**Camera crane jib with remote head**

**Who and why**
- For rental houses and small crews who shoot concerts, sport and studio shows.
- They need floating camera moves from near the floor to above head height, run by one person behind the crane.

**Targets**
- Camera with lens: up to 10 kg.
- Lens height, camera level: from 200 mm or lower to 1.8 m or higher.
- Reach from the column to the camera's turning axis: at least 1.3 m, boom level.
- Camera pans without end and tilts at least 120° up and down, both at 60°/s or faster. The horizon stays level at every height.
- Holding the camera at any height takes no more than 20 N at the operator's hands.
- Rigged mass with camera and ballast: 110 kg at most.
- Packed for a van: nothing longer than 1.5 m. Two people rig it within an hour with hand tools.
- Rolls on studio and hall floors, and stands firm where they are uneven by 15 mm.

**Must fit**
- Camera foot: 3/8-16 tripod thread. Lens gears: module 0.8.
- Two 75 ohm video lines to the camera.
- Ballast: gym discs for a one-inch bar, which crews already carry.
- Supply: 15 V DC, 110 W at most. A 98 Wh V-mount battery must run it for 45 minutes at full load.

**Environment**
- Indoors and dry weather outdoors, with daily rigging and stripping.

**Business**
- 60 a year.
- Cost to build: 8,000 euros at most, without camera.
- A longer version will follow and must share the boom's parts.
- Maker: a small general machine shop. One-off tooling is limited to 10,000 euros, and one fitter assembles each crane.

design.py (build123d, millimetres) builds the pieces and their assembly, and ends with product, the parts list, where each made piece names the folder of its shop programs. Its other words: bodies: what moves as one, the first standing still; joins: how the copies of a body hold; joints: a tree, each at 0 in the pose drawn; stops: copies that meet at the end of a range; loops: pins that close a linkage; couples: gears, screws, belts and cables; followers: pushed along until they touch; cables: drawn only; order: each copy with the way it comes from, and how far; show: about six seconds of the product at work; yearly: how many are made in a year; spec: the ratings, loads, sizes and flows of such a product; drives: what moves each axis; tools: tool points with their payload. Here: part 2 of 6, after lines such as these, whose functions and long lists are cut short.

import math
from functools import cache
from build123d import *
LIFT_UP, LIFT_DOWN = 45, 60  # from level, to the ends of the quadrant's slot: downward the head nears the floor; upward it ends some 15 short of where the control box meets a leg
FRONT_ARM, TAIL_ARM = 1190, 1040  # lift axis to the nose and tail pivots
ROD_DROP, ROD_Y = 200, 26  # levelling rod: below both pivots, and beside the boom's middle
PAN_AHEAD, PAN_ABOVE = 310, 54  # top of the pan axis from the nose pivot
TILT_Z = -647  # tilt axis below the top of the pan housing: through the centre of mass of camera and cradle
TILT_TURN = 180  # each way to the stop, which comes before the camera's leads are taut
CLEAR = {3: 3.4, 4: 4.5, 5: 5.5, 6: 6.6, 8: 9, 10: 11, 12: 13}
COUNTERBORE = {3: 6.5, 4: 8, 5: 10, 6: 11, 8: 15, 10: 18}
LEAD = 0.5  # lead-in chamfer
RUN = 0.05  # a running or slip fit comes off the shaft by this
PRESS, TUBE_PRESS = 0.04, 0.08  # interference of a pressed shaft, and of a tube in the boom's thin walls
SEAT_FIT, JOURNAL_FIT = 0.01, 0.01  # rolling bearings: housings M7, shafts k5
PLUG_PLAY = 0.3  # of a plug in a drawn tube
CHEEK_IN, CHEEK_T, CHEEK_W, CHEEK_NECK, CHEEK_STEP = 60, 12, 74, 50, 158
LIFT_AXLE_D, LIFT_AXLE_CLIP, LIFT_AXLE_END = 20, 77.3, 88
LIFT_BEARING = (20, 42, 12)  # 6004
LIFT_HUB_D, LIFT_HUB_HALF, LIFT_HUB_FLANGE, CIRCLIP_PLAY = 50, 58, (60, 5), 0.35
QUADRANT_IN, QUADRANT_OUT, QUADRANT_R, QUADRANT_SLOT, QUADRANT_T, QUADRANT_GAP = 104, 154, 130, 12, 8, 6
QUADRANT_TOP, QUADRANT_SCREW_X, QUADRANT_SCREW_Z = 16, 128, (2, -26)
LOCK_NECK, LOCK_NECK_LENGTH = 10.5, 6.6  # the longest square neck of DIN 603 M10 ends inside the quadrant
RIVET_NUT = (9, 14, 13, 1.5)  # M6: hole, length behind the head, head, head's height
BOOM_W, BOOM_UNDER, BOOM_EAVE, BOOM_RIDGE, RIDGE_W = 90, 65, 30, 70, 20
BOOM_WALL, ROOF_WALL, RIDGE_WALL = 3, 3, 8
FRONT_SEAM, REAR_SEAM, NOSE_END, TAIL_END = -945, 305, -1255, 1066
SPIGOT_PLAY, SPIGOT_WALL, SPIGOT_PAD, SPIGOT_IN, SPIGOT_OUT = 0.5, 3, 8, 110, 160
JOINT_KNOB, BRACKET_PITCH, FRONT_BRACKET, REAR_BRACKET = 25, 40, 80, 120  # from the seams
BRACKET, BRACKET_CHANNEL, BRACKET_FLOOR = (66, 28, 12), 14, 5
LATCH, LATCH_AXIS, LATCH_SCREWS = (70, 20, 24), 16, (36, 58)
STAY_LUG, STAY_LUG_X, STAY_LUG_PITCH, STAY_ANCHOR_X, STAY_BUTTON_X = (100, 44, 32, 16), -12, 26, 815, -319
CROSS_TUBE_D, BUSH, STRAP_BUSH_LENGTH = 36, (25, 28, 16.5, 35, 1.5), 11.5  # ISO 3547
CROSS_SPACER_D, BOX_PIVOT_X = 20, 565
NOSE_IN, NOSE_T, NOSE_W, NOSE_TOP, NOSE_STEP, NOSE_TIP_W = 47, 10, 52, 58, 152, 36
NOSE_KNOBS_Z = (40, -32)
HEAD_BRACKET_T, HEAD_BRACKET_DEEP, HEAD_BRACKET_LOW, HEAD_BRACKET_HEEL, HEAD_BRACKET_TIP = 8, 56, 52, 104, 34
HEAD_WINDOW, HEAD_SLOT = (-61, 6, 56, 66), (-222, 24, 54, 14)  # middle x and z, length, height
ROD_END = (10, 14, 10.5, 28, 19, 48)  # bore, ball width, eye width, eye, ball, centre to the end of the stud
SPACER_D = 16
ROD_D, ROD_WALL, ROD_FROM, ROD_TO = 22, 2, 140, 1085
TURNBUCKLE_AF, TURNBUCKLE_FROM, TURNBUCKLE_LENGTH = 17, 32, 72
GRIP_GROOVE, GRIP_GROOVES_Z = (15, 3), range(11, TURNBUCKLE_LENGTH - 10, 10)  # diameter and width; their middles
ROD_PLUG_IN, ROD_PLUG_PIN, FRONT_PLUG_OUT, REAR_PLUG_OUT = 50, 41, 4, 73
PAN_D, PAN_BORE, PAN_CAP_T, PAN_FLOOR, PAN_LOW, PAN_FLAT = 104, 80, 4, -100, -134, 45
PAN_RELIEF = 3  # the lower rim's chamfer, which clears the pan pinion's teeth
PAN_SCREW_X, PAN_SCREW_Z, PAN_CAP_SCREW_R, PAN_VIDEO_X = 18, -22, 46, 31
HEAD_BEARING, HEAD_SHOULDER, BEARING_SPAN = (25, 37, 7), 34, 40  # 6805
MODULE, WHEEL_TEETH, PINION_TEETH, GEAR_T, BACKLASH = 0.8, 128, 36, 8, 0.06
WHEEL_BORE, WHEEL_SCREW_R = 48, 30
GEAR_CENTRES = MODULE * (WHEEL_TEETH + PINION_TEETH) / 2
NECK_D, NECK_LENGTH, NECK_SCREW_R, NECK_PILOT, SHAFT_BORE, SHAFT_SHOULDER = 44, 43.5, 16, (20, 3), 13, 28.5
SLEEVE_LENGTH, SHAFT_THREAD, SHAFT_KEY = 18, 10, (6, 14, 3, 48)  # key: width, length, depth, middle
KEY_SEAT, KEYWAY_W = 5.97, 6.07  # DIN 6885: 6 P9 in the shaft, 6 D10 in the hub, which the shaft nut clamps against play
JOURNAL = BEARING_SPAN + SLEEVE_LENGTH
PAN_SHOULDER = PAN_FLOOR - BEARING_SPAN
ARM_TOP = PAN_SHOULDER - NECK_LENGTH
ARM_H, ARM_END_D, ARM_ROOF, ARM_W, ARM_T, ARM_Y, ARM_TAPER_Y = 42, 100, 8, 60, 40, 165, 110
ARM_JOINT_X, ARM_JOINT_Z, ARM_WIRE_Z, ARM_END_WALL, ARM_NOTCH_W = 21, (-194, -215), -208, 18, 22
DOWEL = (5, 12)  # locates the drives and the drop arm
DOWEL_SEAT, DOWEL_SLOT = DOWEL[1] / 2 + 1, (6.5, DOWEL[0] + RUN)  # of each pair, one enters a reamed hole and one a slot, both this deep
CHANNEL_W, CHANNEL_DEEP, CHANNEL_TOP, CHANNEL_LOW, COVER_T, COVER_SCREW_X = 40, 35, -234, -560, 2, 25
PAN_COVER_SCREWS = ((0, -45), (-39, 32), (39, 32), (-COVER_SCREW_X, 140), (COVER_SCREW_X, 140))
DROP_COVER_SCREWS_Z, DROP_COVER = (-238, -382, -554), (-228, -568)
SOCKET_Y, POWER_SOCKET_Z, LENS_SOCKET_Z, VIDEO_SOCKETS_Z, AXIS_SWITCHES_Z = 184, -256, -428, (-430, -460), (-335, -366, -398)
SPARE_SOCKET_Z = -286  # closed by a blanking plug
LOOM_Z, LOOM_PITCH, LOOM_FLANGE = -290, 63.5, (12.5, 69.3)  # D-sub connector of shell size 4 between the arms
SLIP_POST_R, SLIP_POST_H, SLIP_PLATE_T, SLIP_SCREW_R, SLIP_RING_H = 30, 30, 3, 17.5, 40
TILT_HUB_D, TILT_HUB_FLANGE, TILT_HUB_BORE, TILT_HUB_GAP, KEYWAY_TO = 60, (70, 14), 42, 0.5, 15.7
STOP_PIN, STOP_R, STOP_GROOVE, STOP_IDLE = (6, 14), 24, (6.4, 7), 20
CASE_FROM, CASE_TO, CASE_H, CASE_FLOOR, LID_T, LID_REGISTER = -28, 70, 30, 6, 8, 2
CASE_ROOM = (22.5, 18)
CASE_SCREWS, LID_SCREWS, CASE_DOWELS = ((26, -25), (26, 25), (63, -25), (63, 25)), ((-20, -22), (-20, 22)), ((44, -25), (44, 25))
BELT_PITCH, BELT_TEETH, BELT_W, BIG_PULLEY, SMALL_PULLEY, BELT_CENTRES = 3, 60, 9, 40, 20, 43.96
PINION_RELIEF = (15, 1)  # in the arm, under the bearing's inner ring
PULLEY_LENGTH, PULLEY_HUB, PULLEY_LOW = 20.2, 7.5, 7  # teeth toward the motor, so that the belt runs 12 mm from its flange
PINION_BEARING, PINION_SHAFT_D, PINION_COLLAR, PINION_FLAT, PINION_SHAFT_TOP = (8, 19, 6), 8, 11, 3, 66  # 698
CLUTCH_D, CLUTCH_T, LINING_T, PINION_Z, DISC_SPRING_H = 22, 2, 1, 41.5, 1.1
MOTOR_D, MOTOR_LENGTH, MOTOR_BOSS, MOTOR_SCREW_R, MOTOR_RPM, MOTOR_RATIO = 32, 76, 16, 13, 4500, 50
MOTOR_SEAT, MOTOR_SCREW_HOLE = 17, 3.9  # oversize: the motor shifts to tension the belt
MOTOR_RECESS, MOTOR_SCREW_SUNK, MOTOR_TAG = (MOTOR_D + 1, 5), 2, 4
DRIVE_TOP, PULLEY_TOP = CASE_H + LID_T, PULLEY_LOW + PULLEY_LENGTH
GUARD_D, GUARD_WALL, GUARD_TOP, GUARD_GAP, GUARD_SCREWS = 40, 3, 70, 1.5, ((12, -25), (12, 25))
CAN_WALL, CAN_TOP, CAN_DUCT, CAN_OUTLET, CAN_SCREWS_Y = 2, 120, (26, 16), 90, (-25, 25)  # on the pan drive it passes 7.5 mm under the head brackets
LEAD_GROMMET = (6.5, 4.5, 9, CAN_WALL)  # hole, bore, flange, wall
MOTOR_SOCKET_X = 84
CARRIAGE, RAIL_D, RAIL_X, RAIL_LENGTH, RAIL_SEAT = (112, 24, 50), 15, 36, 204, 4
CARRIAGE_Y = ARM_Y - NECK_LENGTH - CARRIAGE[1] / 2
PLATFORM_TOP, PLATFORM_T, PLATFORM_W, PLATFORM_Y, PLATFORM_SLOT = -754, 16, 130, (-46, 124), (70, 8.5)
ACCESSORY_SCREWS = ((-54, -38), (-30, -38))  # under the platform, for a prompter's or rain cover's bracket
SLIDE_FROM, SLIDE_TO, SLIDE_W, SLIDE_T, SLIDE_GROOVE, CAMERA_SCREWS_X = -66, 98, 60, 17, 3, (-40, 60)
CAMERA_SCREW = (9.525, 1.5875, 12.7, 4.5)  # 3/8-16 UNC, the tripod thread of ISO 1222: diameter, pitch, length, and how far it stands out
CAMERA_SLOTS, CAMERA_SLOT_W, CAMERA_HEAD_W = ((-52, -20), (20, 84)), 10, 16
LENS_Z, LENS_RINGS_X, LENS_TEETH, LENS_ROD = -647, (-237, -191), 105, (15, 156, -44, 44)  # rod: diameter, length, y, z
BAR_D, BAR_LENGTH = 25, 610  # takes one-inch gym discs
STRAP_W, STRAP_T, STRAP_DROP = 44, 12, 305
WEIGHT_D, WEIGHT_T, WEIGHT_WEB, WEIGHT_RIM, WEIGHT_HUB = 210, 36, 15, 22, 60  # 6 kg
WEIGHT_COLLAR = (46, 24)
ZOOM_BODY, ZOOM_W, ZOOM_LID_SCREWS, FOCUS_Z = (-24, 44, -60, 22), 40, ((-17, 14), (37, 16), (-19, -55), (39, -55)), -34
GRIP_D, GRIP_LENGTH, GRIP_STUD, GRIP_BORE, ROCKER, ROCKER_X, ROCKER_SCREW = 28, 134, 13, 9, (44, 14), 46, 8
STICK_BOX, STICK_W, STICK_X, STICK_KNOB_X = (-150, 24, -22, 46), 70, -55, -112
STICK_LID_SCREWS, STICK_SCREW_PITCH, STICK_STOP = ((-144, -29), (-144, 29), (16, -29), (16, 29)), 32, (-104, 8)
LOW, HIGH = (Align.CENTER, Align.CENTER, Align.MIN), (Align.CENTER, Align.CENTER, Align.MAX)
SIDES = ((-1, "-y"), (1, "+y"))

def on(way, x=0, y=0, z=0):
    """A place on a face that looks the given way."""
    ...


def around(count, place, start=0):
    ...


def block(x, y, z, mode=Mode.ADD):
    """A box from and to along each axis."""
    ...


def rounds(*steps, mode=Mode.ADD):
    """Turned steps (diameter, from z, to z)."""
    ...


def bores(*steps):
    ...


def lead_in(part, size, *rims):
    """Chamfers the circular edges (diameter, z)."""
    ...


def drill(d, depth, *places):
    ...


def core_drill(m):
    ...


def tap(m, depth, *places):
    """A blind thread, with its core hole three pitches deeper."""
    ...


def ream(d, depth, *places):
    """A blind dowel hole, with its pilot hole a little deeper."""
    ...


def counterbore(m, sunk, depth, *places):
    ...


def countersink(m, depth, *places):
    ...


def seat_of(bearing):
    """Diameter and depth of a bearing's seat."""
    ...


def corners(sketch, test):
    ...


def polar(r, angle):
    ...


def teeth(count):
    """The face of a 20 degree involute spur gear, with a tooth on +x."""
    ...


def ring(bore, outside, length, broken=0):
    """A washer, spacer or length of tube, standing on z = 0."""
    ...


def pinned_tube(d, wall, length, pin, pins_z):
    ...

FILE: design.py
@cache
def make_lift_hub():  # pressed through both walls of the boom up to its flange
    seat, wide = seat_of(LIFT_BEARING)
    d, wall, groove, end = LIFT_HUB_D + TUBE_PRESS, BOOM_W / 2, BOOM_W / 2 + CIRCLIP_PLAY, LIFT_HUB_HALF
    with BuildPart() as hub:
        rounds((d, -end, groove), (47, groove, groove + 2.15), (LIFT_HUB_D - 0.1, groove + 2.15, end), (LIFT_HUB_FLANGE[0], -wall - LIFT_HUB_FLANGE[1], -wall))
        bores((LIFT_BEARING[1] - 5, -end, end), (seat, -end, wide - end), (seat, end - wide, end))
        lead_in(hub, LEAD, (seat, -end), (seat, end), (d, -end), (LIFT_HUB_D - 0.1, end))
    return hub.part


@cache
def make_lift_sleeve():  # between the bearings' inner rings
    length = 2 * (LIFT_HUB_HALF - LIFT_BEARING[2])
    with BuildPart() as sleeve:
        add(ring(LIFT_AXLE_D + 1, 26, length))
        lead_in(sleeve, 0.3, (26, 0), (26, length))
    return sleeve.part


QUADRANT_SCREW_POINTS = [(side * QUADRANT_SCREW_X, z) for side in (-1, 1) for z in QUADRANT_SCREW_Z]


@cache
def make_quadrant():
    """The lift lock's bolt runs in the slot, and the slot's ends are the boom's stops."""
    with BuildPart() as quadrant:
        with BuildSketch() as outline:
            Circle(QUADRANT_OUT)
            Circle(QUADRANT_IN, mode=Mode.SUBTRACT)
            split(bisect_by=Plane.XZ.offset(-QUADRANT_TOP))
            fillet(corners(outline, lambda v: v.Y > 1), 6)
            with BuildLine(mode=Mode.PRIVATE):
                inner, outer = (CenterArc((0, 0), QUADRANT_R + k * QUADRANT_SLOT / 2, -90 - LIFT_DOWN, LIFT_UP + LIFT_DOWN) for k in (-1, 1))
            run_on = LOCK_NECK / 2
            with BuildLine():
                add([inner, outer])
                Polyline(inner @ 1, inner @ 1 + (inner % 1) * run_on, outer @ 1 + (outer % 1) * run_on, outer @ 1)
                Polyline(inner @ 0, inner @ 0 - (inner % 0) * run_on, outer @ 0 - (outer % 0) * run_on, outer @ 0)
            make_face(mode=Mode.SUBTRACT)
        extrude(amount=QUADRANT_T / 2, both=True)
        drill(CLEAR[6], QUADRANT_T, *[on("+z", x, y, QUADRANT_T / 2) for x, y in QUADRANT_SCREW_POINTS])
    return quadrant.part


# ================================================================ boom
def house(side, roof, ridge):
    """The corners (y, z) of the boom's six-sided section, set in by these walls."""
    run, rise = (BOOM_W - RIDGE_W) / 2, BOOM_RIDGE - BOOM_EAVE
    eave = BOOM_EAVE - roof * math.hypot(run, rise) / run
    y, top = BOOM_W / 2 - side, BOOM_RIDGE - ridge
    half = [(y, side - BOOM_UNDER), (y, eave + side * rise / run), (BOOM_W / 2 - (top - eave) * run / rise, top)]
    return half + [(-a, b) for a, b in half[::-1]]


@cache
def boom_section():
    with BuildSketch(mode=Mode.PRIVATE) as section:
        Polygon(*house(0, 0, 0), align=None)
        fillet(section.vertices(), 2)
        Polygon(*house(BOOM_WALL, ROOF_WALL, RIDGE_WALL), align=None, mode=Mode.SUBTRACT)
    return section.sketch


@cache
def spigot_section():
    """Slides in the boom; it is thickened where screws go in."""
    outer = [wall + SPIGOT_PLAY for wall in (BOOM_WALL, ROOF_WALL, RIDGE_WALL)]
    with BuildSketch(mode=Mode.PRIVATE) as room:
        Polygon(*house(*[wall + SPIGOT_WALL for wall in outer]), align=None)
        with Locations((-BOOM_W / 2 + outer[0], 0), (BOOM_W / 2 - outer[0], 0)):
            Rectangle(2 * SPIGOT_PAD, 20, mode=Mode.SUBTRACT)
        with Locations((0, outer[0] - BOOM_UNDER)):
            Rectangle(24, 2 * SPIGOT_PAD, mode=Mode.SUBTRACT)
    with BuildSketch(mode=Mode.PRIVATE) as section:
        Polygon(*house(*outer), align=None)
        fillet(section.vertices(), 1)
        add(room.sketch, mode=Mode.SUBTRACT)
    return section.sketch


def across(x, z=0):
    return on("-y", x, -BOOM_W / 2, z)


def ridge(x):
    return on("+z", x, 0, BOOM_RIDGE)


BRACKET_SCREWS_X = (-BRACKET_PITCH / 2, BRACKET_PITCH / 2)
STAY_LUG_SCREWS_X = (-STAY_LUG_PITCH / 2, STAY_LUG_PITCH / 2)
SEAMS = ((FRONT_SEAM, -1), (REAR_SEAM, 1))


@cache
def make_centre_section():
    with BuildPart() as boom:
        extrude(Plane.YZ.offset(FRONT_SEAM) * boom_section(), amount=REAR_SEAM - FRONT_SEAM, dir=(1, 0, 0))
        drill(LIFT_HUB_D, BOOM_W, across(0))
        drill(CROSS_SPACER_D, BOOM_W, across(STAY_BUTTON_X))
        drill(RIVET_NUT[0], BOOM_WALL, *[on("+y", x, BOOM_W / 2, z) for x, z in QUADRANT_SCREW_POINTS])
        drill(CLEAR[8], BOOM_WALL, *[on("-z", seam - out * JOINT_KNOB, 0, -BOOM_UNDER) for seam, out in SEAMS])
        drill(5, RIDGE_WALL, *[ridge(seam - out * x) for seam, out in SEAMS for x in LATCH_SCREWS], *[ridge(STAY_LUG_X + x) for x in STAY_LUG_SCREWS_X])
    return boom.part


@cache
def make_nose_section():
    with BuildPart() as boom:
        extrude(Plane.YZ.offset(NOSE_END) * boom_section(), amount=FRONT_SEAM - NOSE_END, dir=(1, 0, 0))
        drill(CROSS_TUBE_D, BOOM_W, across(-FRONT_ARM))
        drill(CLEAR[5], BOOM_W, *[across(FRONT_SEAM - FRONT_BRACKET + x) for x in BRACKET_SCREWS_X])
        drill(5, RIDGE_WALL, *[ridge(FRONT_SEAM - x) for x in LATCH_SCREWS])
    return boom.part


@cache
def make_tail_section():
    with BuildPart() as boom:
        extrude(Plane.YZ.offset(REAR_SEAM) * boom_section(), amount=TAIL_END - REAR_SEAM, dir=(1, 0, 0))
        drill(CROSS_TUBE_D, BOOM_W, across(BOX_PIVOT_X), across(TAIL_ARM))
        drill(CLEAR[5], BOOM_W, *[across(REAR_SEAM + REAR_BRACKET + x) for x in BRACKET_SCREWS_X])
        drill(5, RIDGE_WALL, *[ridge(REAR_SEAM + x) for x in LATCH_SCREWS], *[ridge(STAY_ANCHOR_X + x) for x in BRACKET_SCREWS_X])
    return boom.part


@cache
def make_spigot():  # the seam is at x = 0 and the outer section lies toward +x
    wall = BOOM_WALL + SPIGOT_PLAY
    screws = sorted({middle + x for middle in (FRONT_BRACKET, REAR_BRACKET) for x in BRACKET_SCREWS_X})
    with BuildPart() as spigot:
        extrude(Plane.YZ.offset(-SPIGOT_IN) * spigot_section(), amount=SPIGOT_IN + SPIGOT_OUT, dir=(1, 0, 0))
        drill(5, SPIGOT_PAD, *[on(way, x, side * (BOOM_W / 2 - wall)) for side, way in SIDES for x in screws])
        drill(8, SPIGOT_PAD, on("-z", -JOINT_KNOB, 0, wall - BOOM_UNDER))
    return spigot.part


def latch_block(threaded):
    """On the ridge, from the seam at x = 0; the draw screw passes over the sunk screw heads."""
    length, width, height = LATCH
    with BuildPart() as latch:
        block((LEAD, length), (-width / 2, width / 2), (0, height))
        counterbore(5, height - 5, height, *[on("+z", x, 0, height) for x in LATCH_SCREWS])
        if threaded:
            tap(8, 22, on("-x", LEAD, 0, LATCH_AXIS))
        else:
            drill(8.5, length, on("-x", 0, 0, LATCH_AXIS))
    return latch.part


@cache
def make_latch_nut():
    return latch_block(True)


@cache
def make_latch_guide():
    return latch_block(False)


@cache
def make_stay_bracket():
    """A channel that takes the foot of a stay post in the long builds."""
    length, width, height = BRACKET
    with BuildPart() as bracket:
        with BuildSketch():
            RectangleRounded(length, width, 3)
        extrude(amount=height)
        block((-length, length), (-BRACKET_CHANNEL / 2, BRACKET_CHANNEL / 2), (BRACKET_FLOOR, height), Mode.SUBTRACT)
        drill(CLEAR[5], BRACKET_FLOOR, *[on("+z", x, 0, BRACKET_FLOOR) for x in BRACKET_SCREWS_X])
    return bracket.part


@cache
def make_stay_lug():
    foot, top, height, thick = STAY_LUG
    with BuildPart() as lug:
        with BuildSketch(Plane.XZ) as side:
            Polygon((-foot / 2, 0), (foot / 2, 0), (foot / 2, 4), (top / 2, height), (-top / 2, height), (-foot / 2, 4), align=None)
            fillet(side.vertices().group_by(Axis.Y)[-1], 6)
        extrude(amount=thick / 2, both=True)
        counterbore(5, height - 13, height, *[on("+z", x, 0, height) for x in STAY_LUG_SCREWS_X])
        drill(8.2, thick, on("-y", 0, -thick / 2, height - 12))
    return lug.part


@cache
def make_cross_tube():  # carries the bushes of the nose's and the control box's pivots
    return ring(BUSH[1], CROSS_TUBE_D + TUBE_PRESS, BOOM_W, LEAD)


@cache
def make_bar_sleeve():  # the handle bar is pinned in it through the tail's open end
    with BuildPart() as sleeve:
        add(ring(BAR_D, CROSS_TUBE_D + TUBE_PRESS, BOOM_W, LEAD))
        drill(6, 2 * CROSS_TUBE_D, on("+x", CROSS_TUBE_D, 0, BOOM_W / 2))
    return sleeve.part


def tapped_bar(d, length, m, depth):
    with BuildPart() as bar:
        rounds((d, 0, length))
        chamfer(bar.edges().filter_by(GeomType.CIRCLE), LEAD)
        tap(m, depth, on("-z"), on("+z", z=length))
    return bar.part


@cache
def make_cross_spacer():
    return tapped_bar(CROSS_SPACER_D + PRESS, BOOM_W, 8, 22)


# ================================================================ nose and levelling rod
@cache
def make_nose_axle():
    return tapped_bar(BUSH[0] - RUN, 2 * NOSE_IN, 8, 20)


@cache
def make_nose_plate():
    top = lambda y: on("+z", 0, y, NOSE_T)
    with BuildPart() as plate:
        with BuildSketch() as outline:
            half = [(NOSE_W / 2, NOSE_TOP), (NOSE_W / 2, -NOSE_STEP), (NOSE_TIP_W / 2, -NOSE_STEP - 12), (NOSE_TIP_W / 2, -ROD_DROP - 16)]
            Polygon(*[(-x, y) for x, y in half], *half[::-1], align=None)
            fillet(outline.vertices(), 8)
        extrude(amount=NOSE_T)
        countersink(8, NOSE_T, top(0))
        drill(8, NOSE_T, *[top(y) for y in NOSE_KNOBS_Z])
        drill(10.2, NOSE_T, top(-ROD_DROP))
    return plate.part


@cache
def make_head_bracket():
    tip, under = -PAN_AHEAD - HEAD_BRACKET_TIP, PAN_ABOVE - HEAD_BRACKET_DEEP
    top = lambda x, y: on("+z", x, y, HEAD_BRACKET_T / 2)
    with BuildPart() as bracket:
        with BuildSketch() as outline:
            Polygon((tip, under), (-HEAD_BRACKET_HEEL, under), (-HEAD_BRACKET_HEEL, -HEAD_BRACKET_LOW), (NOSE_W / 2, -HEAD_BRACKET_LOW),
                    (NOSE_W / 2, PAN_ABOVE), (tip, PAN_ABOVE), align=None)
            fillet(outline.vertices(), 4)
            with Locations(HEAD_WINDOW[:2]):
                RectangleRounded(*HEAD_WINDOW[2:], 6, mode=Mode.SUBTRACT)
            with Locations(HEAD_SLOT[:2]):
                SlotOverall(*HEAD_SLOT[2:], mode=Mode.SUBTRACT)
        extrude(amount=HEAD_BRACKET_T / 2, both=True)
        drill(8.2, HEAD_BRACKET_T, *[top(0, y) for y in NOSE_KNOBS_Z])
        drill(CLEAR[6], HEAD_BRACKET_T, *[top(x - PAN_AHEAD, PAN_ABOVE + PAN_SCREW_Z) for x in (-PAN_SCREW_X, PAN_SCREW_X)])
    return bracket.part


BRACKET_IN = NOSE_IN + NOSE_T
PAD_T = BRACKET_IN - PAN_FLAT


@cache
def make_bracket_pad():  # between each bracket and the pan housing's flat
    with BuildPart() as pad:
        with BuildSketch():
            with Locations((0, -(PAN_CAP_T + HEAD_BRACKET_DEEP) / 2 - PAN_SCREW_Z)):
                RectangleRounded(54, HEAD_BRACKET_DEEP - PAN_CAP_T - 0.6, 3)
        extrude(amount=PAD_T / 2, both=True)
        drill(CLEAR[6], PAD_T, *[on("+z", x, 0, PAD_T / 2) for x in (-PAN_SCREW_X, PAN_SCREW_X)])
    return pad.part


def rod_spacer(length):
    return ring(10.2, SPACER_D, length, 1)


@cache
def make_nose_long_spacer():
    return rod_spacer(NOSE_IN + ROD_Y - ROD_END[1] / 2)


@cache
def make_nose_short_spacer():
    return rod_spacer(NOSE_IN - ROD_Y - ROD_END[1] / 2)


@cache
def make_yoke_long_spacer():
    return rod_spacer(CHEEK_IN + ROD_Y - ROD_END[1] / 2)


@cache
def make_yoke_short_spacer():
    return rod_spacer(CHEEK_IN - ROD_Y - ROD_END[1] / 2)


@cache
def make_rod_tube():
    length = ROD_TO - ROD_FROM
    return pinned_tube(ROD_D, ROD_WALL, length, 4, [-ROD_PLUG_PIN, ROD_PLUG_PIN - length])


def rod_plug(out):
    """Its shoulder meets the tube's end at z = 0."""
    spigot, body = ROD_D - 2 * ROD_WALL - PLUG_PLAY, ROD_D - 2
    with BuildPart() as plug:
        rounds((spigot, -ROD_PLUG_IN, 0), (body, 0, out))
        lead_in(plug, 1, (spigot, -ROD_PLUG_IN), (body, out))
        tap(10, 28, on("+z", z=out))
        drill(4, ROD_D, on("-y", 0, -ROD_D / 2, -ROD_PLUG_PIN))
    return plug.part


@cache
def make_front_plug():
    return rod_plug(FRONT_PLUG_OUT)


@cache
def make_rear_plug():
    return rod_plug(REAR_PLUG_OUT)


@cache
def make_turnbuckle():
    """M10 left-hand at the nose's end, right-hand at the other."""
    with BuildPart() as buckle:
        with BuildSketch():
            RegularPolygon(TURNBUCKLE_AF / 2, 6, major_radius=False)
        extrude(amount=TURNBUCKLE_LENGTH)
        with BuildSketch(Plane.XZ):
            with Locations(*[(GRIP_GROOVE[0] / 2, z) for z in GRIP_GROOVES_Z]):
                Rectangle(5, GRIP_GROOVE[1], align=(Align.MIN, Align.CENTER))
        revolve(axis=Axis.Z, mode=Mode.SUBTRACT)
        bores((core_drill(10), 0, TURNBUCKLE_LENGTH))
        drill(10, 30, on("-z"), on("+z", z=TURNBUCKLE_LENGTH))
    return buckle.part


# ================================================================ head
WHEEL_SCREW = Pos(WHEEL_SCREW_R, 0, 0)
PAN_SCREW_PLACES = [on(way, x, side * PAN_FLAT, PAN_SCREW_Z) for side, way in SIDES for x in (-PAN_SCREW_X, PAN_SCREW_X)]
PAN_CAP_SCREW_PLACES = around(4, on("+z", PAN_CAP_SCREW_R), 45)
SLIP_POST_PLACES = around(2, on("+z", 0, SLIP_POST_R))


@cache
def make_pan_housing():
    seat, wide = seat_of(HEAD_BEARING)
    with BuildPart() as housing:
        rounds((PAN_D, PAN_LOW, -PAN_CAP_T), (WHEEL_BORE - RUN, PAN_SHOULDER, PAN_LOW))
        bores((PAN_BORE, PAN_FLOOR, 0), (HEAD_SHOULDER, PAN_SHOULDER, PAN_FLOOR), (seat, PAN_FLOOR - wide, PAN_FLOOR), (seat, PAN_SHOULDER, PAN_SHOULDER + wide))
        lead_in(housing, PAN_RELIEF, (PAN_D, PAN_LOW))
        lead_in(housing, LEAD, (PAN_BORE, -PAN_CAP_T), (seat, PAN_FLOOR), (seat, PAN_SHOULDER), (WHEEL_BORE - RUN, PAN_SHOULDER))
        for side in (-1, 1):
            block((-PAN_D, PAN_D), (side * PAN_FLAT, side * PAN_D), (-HEAD_BRACKET_DEEP, 0), Mode.SUBTRACT)
        drill(6, 14, *PAN_SCREW_PLACES)
        tap(4, 10, *[Pos(0, 0, -PAN_CAP_T) * place for place in PAN_CAP_SCREW_PLACES])
        tap(4, 10, *around(4, WHEEL_SCREW * on("-z", z=PAN_LOW), 45))
        tap(4, 10, *[Pos(0, 0, PAN_FLOOR) * place for place in SLIP_POST_PLACES])
    return housing.part


@cache
def make_pan_cap():
    with BuildPart() as cap:
        rounds((PAN_D, -PAN_CAP_T, 0))
        drill(24.5, PAN_CAP_T, on("+z"))
        drill(10.2, PAN_CAP_T, on("+z", -PAN_VIDEO_X), on("+z", PAN_VIDEO_X))
        countersink(4, PAN_CAP_T, *PAN_CAP_SCREW_PLACES)
    return cap.part


SLIP_SCREW_PLACES = around(3, on("+z", SLIP_SCREW_R))


@cache
def make_slip_ring_plate():
    with BuildPart() as plate:
        rounds((PAN_BORE - 6, -SLIP_PLATE_T, 0))
        drill(14, SLIP_PLATE_T, on("+z"))
        drill(CLEAR[4], SLIP_PLATE_T, *SLIP_POST_PLACES)
        drill(3, SLIP_PLATE_T, *SLIP_SCREW_PLACES)
    return plate.part


NECK_SCREW_PLACES = around(4, on("-z", NECK_SCREW_R), 45)


@cache
def make_head_shaft():
    """For pan and tilt alike; the first bearing stands on z = 0."""
    d, end, (_, long, deep, middle) = HEAD_BEARING[0], JOURNAL + SHAFT_THREAD, SHAFT_KEY
    pilot = -NECK_LENGTH - NECK_PILOT[1] + 0.5
    with BuildPart() as shaft:
        rounds((NECK_PILOT[0] - RUN, pilot, -NECK_LENGTH), (NECK_D, -NECK_LENGTH, -3), (SHAFT_SHOULDER, -3, 0))
        rounds((d + JOURNAL_FIT, 0, JOURNAL - 2), (d - 2.4, JOURNAL - 2, JOURNAL + 1), (d, JOURNAL + 1, end))  # M25 x 1.5
        bores((SHAFT_BORE, pilot, end))
        lead_in(shaft, LEAD, (NECK_PILOT[0] - RUN, pilot), (NECK_D, -3), (NECK_D, -NECK_LENGTH), (SHAFT_BORE, pilot), (SHAFT_BORE, end))
        lead_in(shaft, 1, (d, end))
        tap(5, 14, *[Pos(0, 0, -NECK_LENGTH) * place for place in NECK_SCREW_PLACES])
        with BuildSketch(Plane.YZ.offset(d / 2 - deep)):
            with Locations((0, middle)):
                SlotOverall(long, KEY_SEAT, rotation=90)
        extrude(amount=deep, mode=Mode.SUBTRACT)
    return shaft.part


@cache
def make_head_spacer():  # between the bearings' inner rings, so that the nut draws up solid
    return ring(HEAD_BEARING[0] + 0.1, SHAFT_SHOULDER, BEARING_SPAN - 2 * HEAD_BEARING[2], 0.3)


@cache
def make_pan_sleeve():  # stands where the tilt shaft has its hub
    return ring(HEAD_BEARING[0] + 0.1, SHAFT_SHOULDER, SLEEVE_LENGTH, 0.3)


@cache
def make_head_wheel():
    """Its web is closed, since it passes close over the drive's lid."""
    with BuildPart() as wheel:
        extrude(teeth(WHEEL_TEETH), amount=GEAR_T)
        bores((WHEEL_BORE, 0, GEAR_T))
        lead_in(wheel, LEAD, (WHEEL_BORE, 0), (WHEEL_BORE, GEAR_T))
        drill(CLEAR[4], GEAR_T, *around(4, WHEEL_SCREW * on("+z", z=GEAR_T), 45))
    return wheel.part


def stop_groove(reach):
    """The stop pin's way, that many degrees to each side of +y."""
    with BuildSketch(mode=Mode.PRIVATE) as groove:
        with BuildLine(mode=Mode.PRIVATE):
            way = CenterArc((0, 0), STOP_R, 90 - reach, 2 * reach)
        SlotArc(way, STOP_GROOVE[0])
    return groove.sketch


@cache
def make_tilt_hub():
    (flange, thick), bore, top = TILT_HUB_FLANGE, HEAD_BEARING[0], PINION_Z + GEAR_T
    with BuildPart() as hub:
        rounds((SHAFT_SHOULDER, 0, TILT_HUB_GAP), (TILT_HUB_D, TILT_HUB_GAP, PINION_Z - thick), (flange, PINION_Z - thick, PINION_Z), (WHEEL_BORE - RUN, PINION_Z, top))
        bores((bore + RUN, 0, SLEEVE_LENGTH), (TILT_HUB_BORE, SLEEVE_LENGTH, top))
        lead_in(hub, LEAD, (TILT_HUB_D, TILT_HUB_GAP), (WHEEL_BORE - RUN, top), (TILT_HUB_BORE, top), (bore + RUN, 0))
        block((0, KEYWAY_TO), (-KEYWAY_W / 2, KEYWAY_W / 2), (0, SLEEVE_LENGTH), Mode.SUBTRACT)
        extrude(stop_groove(TILT_TURN - STOP_IDLE), amount=TILT_HUB_GAP + STOP_GROOVE[1], dir=(0, 0, 1), mode=Mode.SUBTRACT)
        tap(4, 9, *around(4, WHEEL_SCREW * on("+z", z=PINION_Z), 45))
    return hub.part


def pan_arm_outline(end_r, half, taper_y, end_y):
    """A round end about the pan axis that tapers into a straight arm along +y."""
    tangent = math.atan2(taper_y, half) - math.acos(end_r / math.hypot(half, taper_y))
    x, y = polar(end_r, tangent)
    with BuildSketch(mode=Mode.PRIVATE) as outline:
        with BuildLine():
            Polyline((x, y), (half, taper_y), (half, end_y), (-half, end_y), (-half, taper_y), (-x, y))
            ThreePointArc((-x, y), (0, -end_r), (x, y))
        make_face()
        fillet(corners(outline, lambda v: abs(v.Y - taper_y) < 1e-6), 40)
    return outline.sketch


def pan_room():  # the wires' way
    with BuildSketch(mode=Mode.PRIVATE) as room:
        add(pan_arm_outline(ARM_END_D / 2 - 10, CHANNEL_W / 2, 70, ARM_Y - ARM_END_WALL))
        fillet(room.vertices().group_by(Axis.Y)[-1], 8)
    return room.sketch


ARM_UNDER = ARM_TOP - ARM_H
PAN_DRIVE = Pos(0, GEAR_CENTRES, ARM_TOP) * Rot(0, 0, 90)
TILT_DRIVE = Location(Plane((0, ARM_Y + ARM_T, TILT_Z + GEAR_CENTRES), x_dir=(0, 0, 1), z_dir=(0, 1, 0)))
ARM_JOINT_POINTS = [(x, z) for x in (-ARM_JOINT_X, ARM_JOINT_X) for z in ARM_JOINT_Z]
DROP_COVER_POINTS = [(x, z) for x in (-COVER_SCREW_X, COVER_SCREW_X) for z in DROP_COVER_SCREWS_Z]
ARM_DOWEL_PLACES = [on("+y", x, ARM_Y, sum(ARM_JOINT_Z) / 2) for x in (-ARM_JOINT_X, ARM_JOINT_X)]
ARM_DOWEL_HOLE, ARM_DOWEL_SLOT = (place * on("-z") for place in ARM_DOWEL_PLACES)
CASE_DOWEL_HOLE, CASE_DOWEL_SLOT = (on("-z", x, y) * Rot(0, 0, 90) for x, y in CASE_DOWELS)
LOOM_SCREWS_Y = (-LOOM_PITCH / 2, LOOM_PITCH / 2)
TILT_FACE = on("+y", 0, ARM_Y + ARM_T, TILT_Z)


def dowel_slot(place):
    """Lies along the place's x, toward the other dowel: it sets the angle and leaves their distance free."""
    with BuildSketch(mode=Mode.PRIVATE) as slot:
        SlotOverall(*DOWEL_SLOT)
    return place * slot.sketch


def drive_holes(drive, wall):
    """In an arm: the screws and dowels of a drive, room for its bearing, and its motor's socket."""
    tap(4, 10, *[drive * on("+z", x, y) for x, y in CASE_SCREWS])
    ream(DOWEL[0], DOWEL[1] / 2, *[drive * on("+z", x, y) for x, y in CASE_DOWELS])
    drill(*PINION_RELIEF, drive)
    drill(12, wall, drive * on("+z", MOTOR_SOCKET_X))  # M12 x 1


@cache
def make_pan_arm():
    with BuildPart() as arm:
        extrude(Pos(0, 0, ARM_UNDER) * pan_arm_outline(ARM_END_D / 2, ARM_W / 2, ARM_TAPER_Y, ARM_Y), amount=ARM_H, dir=(0, 0, 1))
        extrude(Pos(0, 0, ARM_UNDER) * pan_room(), amount=ARM_H - ARM_ROOF, dir=(0, 0, 1), mode=Mode.SUBTRACT)
        block((-ARM_NOTCH_W / 2, ARM_NOTCH_W / 2), (ARM_TAPER_Y, ARM_Y), (ARM_UNDER, ARM_TOP - ARM_ROOF), Mode.SUBTRACT)  # the loom is laid in with its plug on
        bores((NECK_PILOT[0], ARM_TOP - NECK_PILOT[1], ARM_TOP), (SHAFT_BORE, ARM_UNDER, ARM_TOP))
        lead_in(arm, LEAD, (NECK_PILOT[0], ARM_TOP))
        drill(CLEAR[5], ARM_ROOF, *[Pos(0, 0, ARM_TOP - ARM_ROOF) * place for place in NECK_SCREW_PLACES])
        drive_holes(PAN_DRIVE, ARM_ROOF)
        tap(3, 8, *[on("-z", x, y, ARM_UNDER) for x, y in PAN_COVER_SCREWS])
        tap(6, 12, *[on("+y", x, ARM_Y, z) for x, z in ARM_JOINT_POINTS])
        ream(DOWEL[0], DOWEL[1] / 2, *ARM_DOWEL_PLACES)
    return arm.part


@cache
def make_pan_cover():
    with BuildPart() as cover:
        extrude(pan_arm_outline(ARM_END_D / 2, ARM_W / 2, ARM_TAPER_Y, ARM_Y - 3), amount=COVER_T, dir=(0, 0, 1))
        drill(CLEAR[3], COVER_T, *[on("+z", x, y, COVER_T) for x, y in PAN_COVER_SCREWS])
    return cover.part


def arm_side(way, z):
    """A place on the drop arm's front or rear face."""
    return on(way, ARM_W / 2 if way == "+x" else -ARM_W / 2, SOCKET_Y, z)


@cache
def make_drop_arm():
    seat, wide = seat_of(HEAD_BEARING)
    inner, outer, wall = on("-y", 0, ARM_Y, TILT_Z), TILT_FACE, (ARM_W - CHANNEL_W) / 2
    with BuildPart() as arm:
        with BuildSketch(Plane.XZ.offset(-ARM_Y)) as outline:
            with Locations((0, TILT_Z)):
                Rectangle(ARM_W, ARM_TOP - TILT_Z, align=(Align.CENTER, Align.MIN))
                Circle(ARM_W / 2)
            fillet(outline.vertices().group_by(Axis.Y)[-1], LEAD)
        extrude(amount=-ARM_T)
        with BuildSketch(Plane.XZ.offset(-ARM_Y)) as channel:  # the wires' way
            with Locations((0, CHANNEL_LOW)):
                Rectangle(CHANNEL_W, CHANNEL_TOP - CHANNEL_LOW, align=(Align.CENTER, Align.MIN))
                Rectangle(ARM_NOTCH_W, ARM_WIRE_Z + 12 - CHANNEL_LOW, align=(Align.CENTER, Align.MIN))
            fillet(corners(channel, lambda v: abs(v.X) > 12 or v.Y > CHANNEL_TOP + 1), 8)
        extrude(amount=-CHANNEL_DEEP, mode=Mode.SUBTRACT)
        drill(HEAD_SHOULDER, ARM_T, inner)
        drill(seat, wide, inner, outer)
        with Locations(inner, outer):
            Cone(seat / 2 - LEAD, seat / 2 + LEAD, 2 * LEAD, align=HIGH, mode=Mode.SUBTRACT)
        screws = [on("+y", x, ARM_Y + ARM_T, z) for x, z in ARM_JOINT_POINTS]
        counterbore(6, 10, ARM_T, *screws)
        with Locations(*screws):
            Cone(COUNTERBORE[6] / 2 - LEAD, COUNTERBORE[6] / 2 + LEAD, 2 * LEAD, align=HIGH, mode=Mode.SUBTRACT)
        ream(DOWEL[0], DOWEL_SEAT, ARM_DOWEL_HOLE)
        extrude(dowel_slot(ARM_DOWEL_SLOT), amount=DOWEL_SEAT, dir=(0, 1, 0), mode=Mode.SUBTRACT)
        drive_holes(TILT_DRIVE, ARM_T - CHANNEL_DEEP)
        extrude(outer * stop_groove(STOP_IDLE), amount=STOP_GROOVE[1], dir=(0, -1, 0), mode=Mode.SUBTRACT)
        tap(3, 8, *[on("-y", x, ARM_Y, z) for x, z in DROP_COVER_POINTS])
        drill(CLEAR[3], ARM_T - CHANNEL_DEEP, *[on("+y", 0, ARM_Y + ARM_T, LOOM_Z + z) for z in LOOM_SCREWS_Y])
        drill(12, wall, *[arm_side("+x", z) for z in (POWER_SOCKET_Z, SPARE_SOCKET_Z)])  # M12 x 1
        drill(16, wall, arm_side("-x", LENS_SOCKET_Z))  # M16 x 1
        drill(10, wall, *[arm_side("+x", z) for z in VIDEO_SOCKETS_Z])  # M10 x 1
        drill(6, wall, *[arm_side("+x", z) for z in AXIS_SWITCHES_Z])  # M6 x 0.75
    return arm.part


@cache
def make_drop_cover():
    with BuildPart() as cover:
        with BuildSketch():
            with Locations((0, sum(DROP_COVER) / 2)):
                RectangleRounded(ARM_W, DROP_COVER[0] - DROP_COVER[1], 3)
        extrude(amount=COVER_T)
        drill(CLEAR[3], COVER_T, *[on("+z", x, y, COVER_T) for x, y in DROP_COVER_POINTS])
    return cover.part


# ---------------------------------------------------------------- drive unit
def belt_room(shrink=0):
    big, small = (r - shrink for r in CASE_ROOM)
    lean = math.acos((big - small) / BELT_CENTRES)
    (ax, ay), (bx, by) = polar(big, lean), polar(small, lean)
    with BuildSketch(mode=Mode.PRIVATE) as room:
        with BuildLine():
            ThreePointArc((ax, ay), (-big, 0), (ax, -ay))
            Line((ax, -ay), (BELT_CENTRES + bx, -by))
            ThreePointArc((BELT_CENTRES + bx, -by), (BELT_CENTRES + small, 0), (BELT_CENTRES + bx, by))
            Line((BELT_CENTRES + bx, by), (ax, ay))
        make_face()
    return room.sketch


def case_outline():
    with BuildSketch(mode=Mode.PRIVATE) as outline:
        with Locations(((CASE_FROM + CASE_TO) / 2, 0)):
            RectangleRounded(CASE_TO - CASE_FROM, ARM_W, 5)
    return outline.sketch


MOTOR_SCREW_PLACES = [Pos(BELT_CENTRES, 0, CASE_H - LID_REGISTER) * place for place in around(4, on("-z", MOTOR_SCREW_R))]


@cache
def make_drive_case():
    seat, _ = seat_of(PINION_BEARING)
    with BuildPart() as case:
        extrude(case_outline(), amount=CASE_H)
        extrude(Pos(0, 0, CASE_FLOOR) * belt_room(), amount=CASE_H, dir=(0, 0, 1), mode=Mode.SUBTRACT)
        bores((seat, 0, CASE_FLOOR))
        lead_in(case, 0.3, (seat, CASE_FLOOR))
        drill(CLEAR[4], CASE_H, *[on("+z", x, y, CASE_H) for x, y in CASE_SCREWS])
        tap(4, 10, *[on("+z", x, y, CASE_H) for x, y in LID_SCREWS])
        ream(DOWEL[0], DOWEL_SEAT, CASE_DOWEL_HOLE)
        extrude(dowel_slot(CASE_DOWEL_SLOT), amount=DOWEL_SEAT, dir=(0, 0, 1), mode=Mode.SUBTRACT)
    return case.part


@cache
def make_drive_lid():
    seat, wide = seat_of(PINION_BEARING)
    under = CASE_H - LID_REGISTER
    with BuildPart() as lid:
        extrude(Pos(0, 0, CASE_H) * case_outline(), amount=LID_T)
        extrude(Pos(0, 0, under) * belt_room(RUN), amount=LID_REGISTER, dir=(0, 0, 1))
        bores((seat, under, CASE_H + wide), (PINION_RELIEF[0], under, DRIVE_TOP))
        lead_in(lid, 0.3, (seat, under))
        drill(MOTOR_SEAT, DRIVE_TOP - under, on("+z", BELT_CENTRES, 0, DRIVE_TOP))
        drill(*MOTOR_RECESS, on("+z", BELT_CENTRES, 0, DRIVE_TOP))
        counterbore(3, MOTOR_SCREW_SUNK, DRIVE_TOP - under, *MOTOR_SCREW_PLACES)
        drill(MOTOR_SCREW_HOLE, DRIVE_TOP - under, *MOTOR_SCREW_PLACES)
        drill(4, LID_T, *[on("+z", x, y, DRIVE_TOP) for x, y in GUARD_SCREWS], *[on("+z", BELT_CENTRES, y, DRIVE_TOP) for y in CAN_SCREWS_Y])
        drill(CLEAR[4], LID_T, *[on("+z", x, y, DRIVE_TOP) for x, y in CASE_SCREWS])
        counterbore(4, 4, LID_T, *[on("+z", x, y, DRIVE_TOP) for x, y in LID_SCREWS])
    return lid.part


CLUTCH_LOW = PINION_Z - LINING_T - CLUTCH_T
CLUTCH_HIGH = PINION_Z + GEAR_T + LINING_T
SPRINGS_Z = CLUTCH_HIGH + CLUTCH_T
PINION_FLATS = ((CLUTCH_HIGH - 1, PINION_SHAFT_TOP + 1, PINION_FLAT), (PULLEY_LOW + 0.5, PULLEY_LOW + PULLEY_HUB + 1, PINION_FLAT + 0.5))

@cache
def make_pinion_shaft():
    """Its flange is the clutch's fixed face, which drives the pinion without play; one flat takes the pulley's set screw, the other the pressure plate."""
    d = PINION_SHAFT_D
    with BuildPart() as shaft:
        rounds((d, 0.5, PINION_SHAFT_TOP), (PINION_COLLAR, CASE_H + PINION_BEARING[2], CLUTCH_LOW), (CLUTCH_D, CLUTCH_LOW, CLUTCH_LOW + CLUTCH_T))
        lead_in(shaft, LEAD, (d, 0.5))
        lead_in(shaft, 0.8, (d, PINION_SHAFT_TOP))
        for low, high, flat in PINION_FLATS:
            block((flat, d), (-d, d), (low, high), Mode.SUBTRACT)
    return shaft.part


@cache
def make_clutch_plate():
    with BuildPart() as plate:
        with BuildSketch(mode=Mode.PRIVATE) as hole:
            Circle(PINION_SHAFT_D / 2 + 0.1)
            split(bisect_by=Plane.YZ.offset(PINION_FLAT + 0.1), keep=Keep.BOTTOM)
        with BuildSketch():
            Circle(CLUTCH_D / 2)
            add(hole.sketch, mode=Mode.SUBTRACT)
        extrude(amount=CLUTCH_T)
    return plate.part


@cache
def make_pinion():
    """It is driven only by the linings on its two faces, and slips in a collision."""
    with BuildPart() as pinion:
        extrude(teeth(PINION_TEETH), amount=GEAR_T)
        bores((PINION_SHAFT_D + 0.03, 0, GEAR_T))
        lead_in(pinion, 0.3, (PINION_SHAFT_D + 0.03, 0), (PINION_SHAFT_D + 0.03, GEAR_T))
    return pinion.part


@cache
def make_pinion_guard():  # keeps fingers and leads out of the mesh
    room, clear = GUARD_D / 2 - GUARD_WALL, MODULE * (WHEEL_TEETH / 2 + 1) + GUARD_GAP
    with BuildPart() as guard:
        with BuildSketch(Plane.XY.offset(DRIVE_TOP)):
            Circle(GUARD_D / 2)
            for point in GUARD_SCREWS:
                SlotCenterPoint((point[0] / 2, point[1] / 2), point, 10)
        extrude(amount=GUARD_WALL)
        rounds((GUARD_D, DRIVE_TOP, GUARD_TOP))
        fillet(guard.edges().filter_by(GeomType.CIRCLE).group_by(Axis.Z)[-1], 2)
        with Locations((-GEAR_CENTRES, 0, 0)):
            Cylinder(clear, GUARD_TOP, align=LOW, mode=Mode.SUBTRACT)
        bores((2 * room, DRIVE_TOP, SPRINGS_Z + 1.5))
        with BuildSketch(Plane.XY.offset(SPRINGS_Z)):  # over the clutch plates it closes toward the wheel
            Circle(room)
            with Locations((-GEAR_CENTRES, 0)):
                Circle(clear + 2.5, mode=Mode.SUBTRACT)
        extrude(amount=GUARD_TOP - GUARD_WALL - SPRINGS_Z, mode=Mode.SUBTRACT)
        drill(CLEAR[4], GUARD_WALL, *[on("+z", x, y, DRIVE_TOP + GUARD_WALL) for x, y in GUARD_SCREWS])
    return guard.part


def can_outline(wall):
    """Round the motor, with a duct for its lead along +x."""
    with BuildSketch(mode=Mode.PRIVATE) as outline:
        Circle(MOTOR_RECESS[0] / 2 + wall)
        Rectangle(CAN_DUCT[0] - CAN_WALL + wall, CAN_DUCT[1] - 2 * (CAN_WALL - wall), align=(Align.MIN, Align.CENTER))
        fillet(corners(outline, lambda v: v.X > MOTOR_D / 2 + 4), 0.5 + wall)
    return outline.sketch


@cache
def make_motor_can():  # covers the motor's terminals and takes its lead out at the side
    with BuildPart() as can:
        extrude(Pos(0, 0, DRIVE_TOP) * can_outline(CAN_WALL), amount=CAN_TOP - DRIVE_TOP, dir=(0, 0, 1))
        chamfer(can.faces().sort_by(Axis.Z)[-1].edges(), 1)
        with BuildSketch(Plane.XY.offset(DRIVE_TOP)):
            SlotCenterPoint((0, 0), (0, CAN_SCREWS_Y[1]), 10)
        extrude(amount=GUARD_WALL)
        extrude(Pos(0, 0, DRIVE_TOP) * can_outline(0), amount=CAN_TOP - CAN_WALL - DRIVE_TOP, dir=(0, 0, 1), mode=Mode.SUBTRACT)
        drill(LEAD_GROMMET[0], CAN_WALL, on("+x", CAN_DUCT[0], 0, CAN_OUTLET))
        drill(CLEAR[4], GUARD_WALL, *[on("+z", 0, y, DRIVE_TOP + GUARD_WALL) for y in CAN_SCREWS_Y])
    return can.part


# ---------------------------------------------------------------- camera cradle
@cache
def make_carriage():
    """Its back, at +y, is screwed to the tilt shaft."""
    length, thick, height = CARRIAGE
    back = on("+y", 0, thick / 2)
    with BuildPart() as carriage:
        with BuildSketch():
            RectangleRounded(length, thick, 4)
        extrude(amount=height / 2, both=True)
        drill(RAIL_D, height, *[on("+z", x, 0, height / 2) for x in (-RAIL_X, RAIL_X)])
        drill(8, 20, on("+z", z=height / 2))
        drill(CLEAR[8], height - 20, on("-z", z=-height / 2))
        drill(NECK_PILOT[0], NECK_PILOT[1], back)
        counterbore(5, 5.5, thick, *[back * Pos(0, 0, -thick) * place for place in NECK_SCREW_PLACES])
        drill(6, length / 2 - RAIL_X, on("-x", -length / 2))  # height lock
    return carriage.part


@cache
def make_rail():
    return tapped_bar(RAIL_D - RUN, RAIL_LENGTH, 6, 16)


@cache
def make_platform():
    """Its top is z = 0; the camera plate slides in the groove to balance the camera."""
    with BuildPart() as platform:
        with BuildSketch():
            with Locations((0, sum(PLATFORM_Y) / 2)):
                RectangleRounded(PLATFORM_W, PLATFORM_Y[1] - PLATFORM_Y[0], 10)
            SlotOverall(*PLATFORM_SLOT, mode=Mode.SUBTRACT)
            with Locations((0, 66)):
                RectangleRounded(PLATFORM_W - 36, 40, 8, mode=Mode.SUBTRACT)
        extrude(amount=-PLATFORM_T)
        block((-PLATFORM_W, PLATFORM_W), (-SLIDE_W / 2 - 0.1, SLIDE_W / 2 + 0.1), (-SLIDE_GROOVE, 0), Mode.SUBTRACT)
        drill(RAIL_D, RAIL_SEAT, *[on("+z", x, CARRIAGE_Y) for x in (-RAIL_X, RAIL_X)])
        drill(CLEAR[6], PLATFORM_T, *[on("+z", x, CARRIAGE_Y) for x in (-RAIL_X, RAIL_X)])
        drill(8.2, PLATFORM_T, on("+z", 0, CARRIAGE_Y))
        tap(5, 9, *[on("-z", x, y, -PLATFORM_T) for x, y in ACCESSORY_SCREWS])
    return platform.part


CAMERA_SCREW_SUNK = SLIDE_T + CAMERA_SCREW[3] - CAMERA_SCREW[2]


def camera_slots(width):
    with BuildSketch(mode=Mode.PRIVATE) as slots:
        for start, end in CAMERA_SLOTS:
            SlotCenterPoint(((start + end) / 2, 0), (end, 0), width)
    return slots.sketch


@cache
def make_camera_plate():
    with BuildPart() as plate:
        with BuildSketch():
            with Locations(((SLIDE_FROM + SLIDE_TO) / 2, 0)):
                RectangleRounded(SLIDE_TO - SLIDE_FROM, SLIDE_W, 5)
        extrude(amount=SLIDE_T)
        drill(8, SLIDE_T, on("-z"))
        extrude(camera_slots(CAMERA_SLOT_W), amount=SLIDE_T, dir=(0, 0, 1), mode=Mode.SUBTRACT)  # for 3/8-16 screws
        extrude(camera_slots(CAMERA_HEAD_W), amount=CAMERA_SCREW_SUNK, dir=(0, 0, 1), mode=Mode.SUBTRACT)
    return plate.part


@cache
def make_lens_rod():
    d, length = LENS_ROD[0] - RUN, LENS_ROD[1]  # 15 mm lens rod
    with BuildPart() as rod:
        rounds((d, 0, length), (6, -2.5, 0), (8, -12, -2.5))
        lead_in(rod, 0.8, (d, length), (8, -12))
    return rod.part


# ================================================================ tail
def bar(d):
    with BuildPart() as piece:
        Cylinder(d / 2, BAR_LENGTH)
        chamfer(piece.edges().filter_by(GeomType.CIRCLE), 1)
    return piece.part


@cache
def make_handle_bar():
    with BuildPart() as piece:
        add(bar(BAR_D - RUN))
        drill(6, BAR_D, on("+x", BAR_D / 2))  # pinned to the boom
    return piece.part


@cache
def make_weight_bar():
    return bar(BAR_D - RUN)


@cache
def make_weight_strap():
    """Swings on the handle bar in a bush; a set screw holds the weight bar in its foot."""
    with BuildPart() as strap:
        with BuildSketch():
            with Locations((0, -STRAP_DROP / 2)):
                RectangleRounded(STRAP_W, STRAP_DROP + STRAP_W, 8)
        extrude(amount=STRAP_T / 2, both=True)
        drill(BUSH[1], STRAP_T, on("+z", z=STRAP_T / 2))
        drill(BAR_D, STRAP_T, on("+z", 0, -STRAP_DROP, STRAP_T / 2))
        drill(6, STRAP_W / 2, on("-y", 0, -STRAP_DROP - STRAP_W / 2))
    return strap.part


def weight_casting(stock=0):
    """The disc as it is cast: parted in its middle, with draft on rim and hub."""
    rim, face, web = WEIGHT_D / 2, WEIGHT_T / 2, WEIGHT_WEB / 2
    half = [(rim - 1, face), (rim - WEIGHT_RIM, face), (rim - WEIGHT_RIM - 4, web), (WEIGHT_HUB / 2 + 4, web), (WEIGHT_HUB / 2, face + stock), (0, face + stock)]
    with BuildPart() as disc:
        with BuildSketch(Plane.XZ) as section:
            Polygon(*[(r, -z) for r, z in half[::-1]], (rim, 0), *half, align=None)
            fillet(corners(section, lambda v: v.X > WEIGHT_HUB / 2 + 1 and abs(v.Y) > 1), 3)
        revolve(axis=Axis.Z)
    return disc.part


@cache
def make_weight_disc():
    with BuildPart() as disc:
        add(weight_casting())
        bores((BAR_D + 0.5, -WEIGHT_T / 2, WEIGHT_T / 2))
    return disc.part


@cache
def make_weight_collar():
    d, length = WEIGHT_COLLAR
    with BuildPart() as collar:
        add(ring(BAR_D + 0.1, d, length, 1))
        drill(6, d / 2, on("+x", d / 2, 0, length / 2))
    return collar.part


@cache
def make_zoom_body():
    """Seen along the handle bar, which passes through the origin; the grip leaves along +x and the lid lies at +z."""
    x0, x1, y0, y1 = ZOOM_BODY
    with BuildPart() as body:
        with BuildSketch():
            with Locations(((x0 + x1) / 2, (y0 + y1) / 2)):
                RectangleRounded(x1 - x0, y1 - y0, 5)
        extrude(amount=ZOOM_W / 2, both=True)
        with BuildSketch(Plane.XY.offset(ZOOM_W / 2)) as room:
            Polygon((x0 + 6, y0 + 11), (x1 - 4, y0 + 11), (x1 - 4, -18), (x1 - GRIP_STUD - 1, -18), (x1 - GRIP_STUD - 1, 10), (17, 10), (17, -18), (x0 + 6, -18), align=None)
            fillet(corners(room, lambda v: v.Y != -18 or not 0 < v.X < x1 - 5), 5.5)
        extrude(amount=4 - ZOOM_W, mode=Mode.SUBTRACT)
        drill(BAR_D, ZOOM_W, on("+z", z=ZOOM_W / 2))
        drill(16, GRIP_STUD + 2, on("+x", x1))  # M16 x 1.5
        drill(7.2, 4, on("+x", x1, FOCUS_Z))
        drill(12, 6, on("-x", x0, FOCUS_Z))  # M12 x 1
        drill(8, -x0, on("-x", x0))
        tap(3, 8, *[on("+z", x, y, ZOOM_W / 2) for x, y in ZOOM_LID_SCREWS])
    return body.part


@cache
def make_zoom_lid():
    x0, x1, y0, y1 = ZOOM_BODY
    with BuildPart() as lid:
        with BuildSketch():
            with Locations(((x0 + x1) / 2, (y0 + y1) / 2)):
                RectangleRounded(x1 - x0, y1 - y0, 5)
            Circle(BAR_D / 2 + 0.5, mode=Mode.SUBTRACT)
        extrude(amount=COVER_T)
        drill(CLEAR[3], COVER_T, *[on("+z", x, y, COVER_T) for x, y in ZOOM_LID_SCREWS])
    return lid.part


ROCKER_FLOOR = 2


@cache
def make_zoom_grip():
    with BuildPart() as grip:
        rounds((GRIP_D, 0, GRIP_LENGTH))
        fillet(grip.edges().filter_by(GeomType.CIRCLE).sort_by(Axis.Z)[-1], 8)
        rounds((13.6, -3, 0), (16, -GRIP_STUD, -3))  # M16 x 1.5
        lead_in(grip, 1, (GRIP_D, 0), (16, -GRIP_STUD))
        bores((GRIP_BORE, -GRIP_STUD, ROCKER_X - ROCKER[0] / 2 + 12))
        with BuildSketch(Plane.YZ.offset(ROCKER_FLOOR)):
            with Locations((0, ROCKER_X)):
                SlotOverall(*ROCKER, rotation=90)
        extrude(amount=GRIP_D, mode=Mode.SUBTRACT)
        counterbore(3, 3.5, GRIP_D, on("-x", -GRIP_D / 2, 0, ROCKER_X + ROCKER_SCREW))  # holds the rocker
    return grip.part


STICK_SCREW_POINTS = [(STICK_X + i * STICK_SCREW_PITCH / 2, j * STICK_SCREW_PITCH / 2) for i in (-1, 1) for j in (-1, 1)]
STICK_ROOF, STICK_WALL = 4, 3


def stick_outline():
    x0, x1, _, _ = STICK_BOX
    with BuildSketch(mode=Mode.PRIVATE) as outline:
        with Locations(((x0 + x1) / 2, 0)):
            RectangleRounded(x1 - x0, STICK_W, 6)
    return outline.sketch


@cache
def make_joystick_box():  # hollowed from below; the handle bar passes along y through its solid end
    x0, x1, z0, z1 = STICK_BOX
    with BuildPart() as box:
        extrude(Pos(0, 0, z0) * stick_outline(), amount=z1 - z0)
        with BuildSketch(Plane.XY.offset(z0)):
            with Locations(((x0 + 10 - 20) / 2, 0)):
                RectangleRounded(-20 - x0 - 10, STICK_W - 2 * STICK_WALL, 11)
        extrude(amount=z1 - z0 - STICK_ROOF, mode=Mode.SUBTRACT)
        drill(BAR_D, STICK_W, on("-y", 0, -STICK_W / 2))
        drill(8, x1, on("+x", x1))
        drill(30, STICK_ROOF, on("+z", STICK_X, 0, z1))
        drill(CLEAR[3], STICK_ROOF, *[on("+z", x, y, z1) for x, y in STICK_SCREW_POINTS])
        drill(7.2, STICK_ROOF, on("+z", STICK_KNOB_X, 0, z1))
        drill(16.5, STICK_WALL, on("+y", STICK_STOP[0], STICK_W / 2, STICK_STOP[1]))
        drill(12, 10, on("-x", x0, 0, STICK_STOP[1]))  # M12 x 1
        tap(3, 8, *[on("-z", x, y, z0) for x, y in STICK_LID_SCREWS])
    return box.part


@cache
def make_joystick_lid():
    with BuildPart() as lid:
        extrude(stick_outline(), amount=COVER_T)
        drill(CLEAR[3], COVER_T, *[on("+z", x, y, COVER_T) for x, y in STICK_LID_SCREWS])
    return lid.part
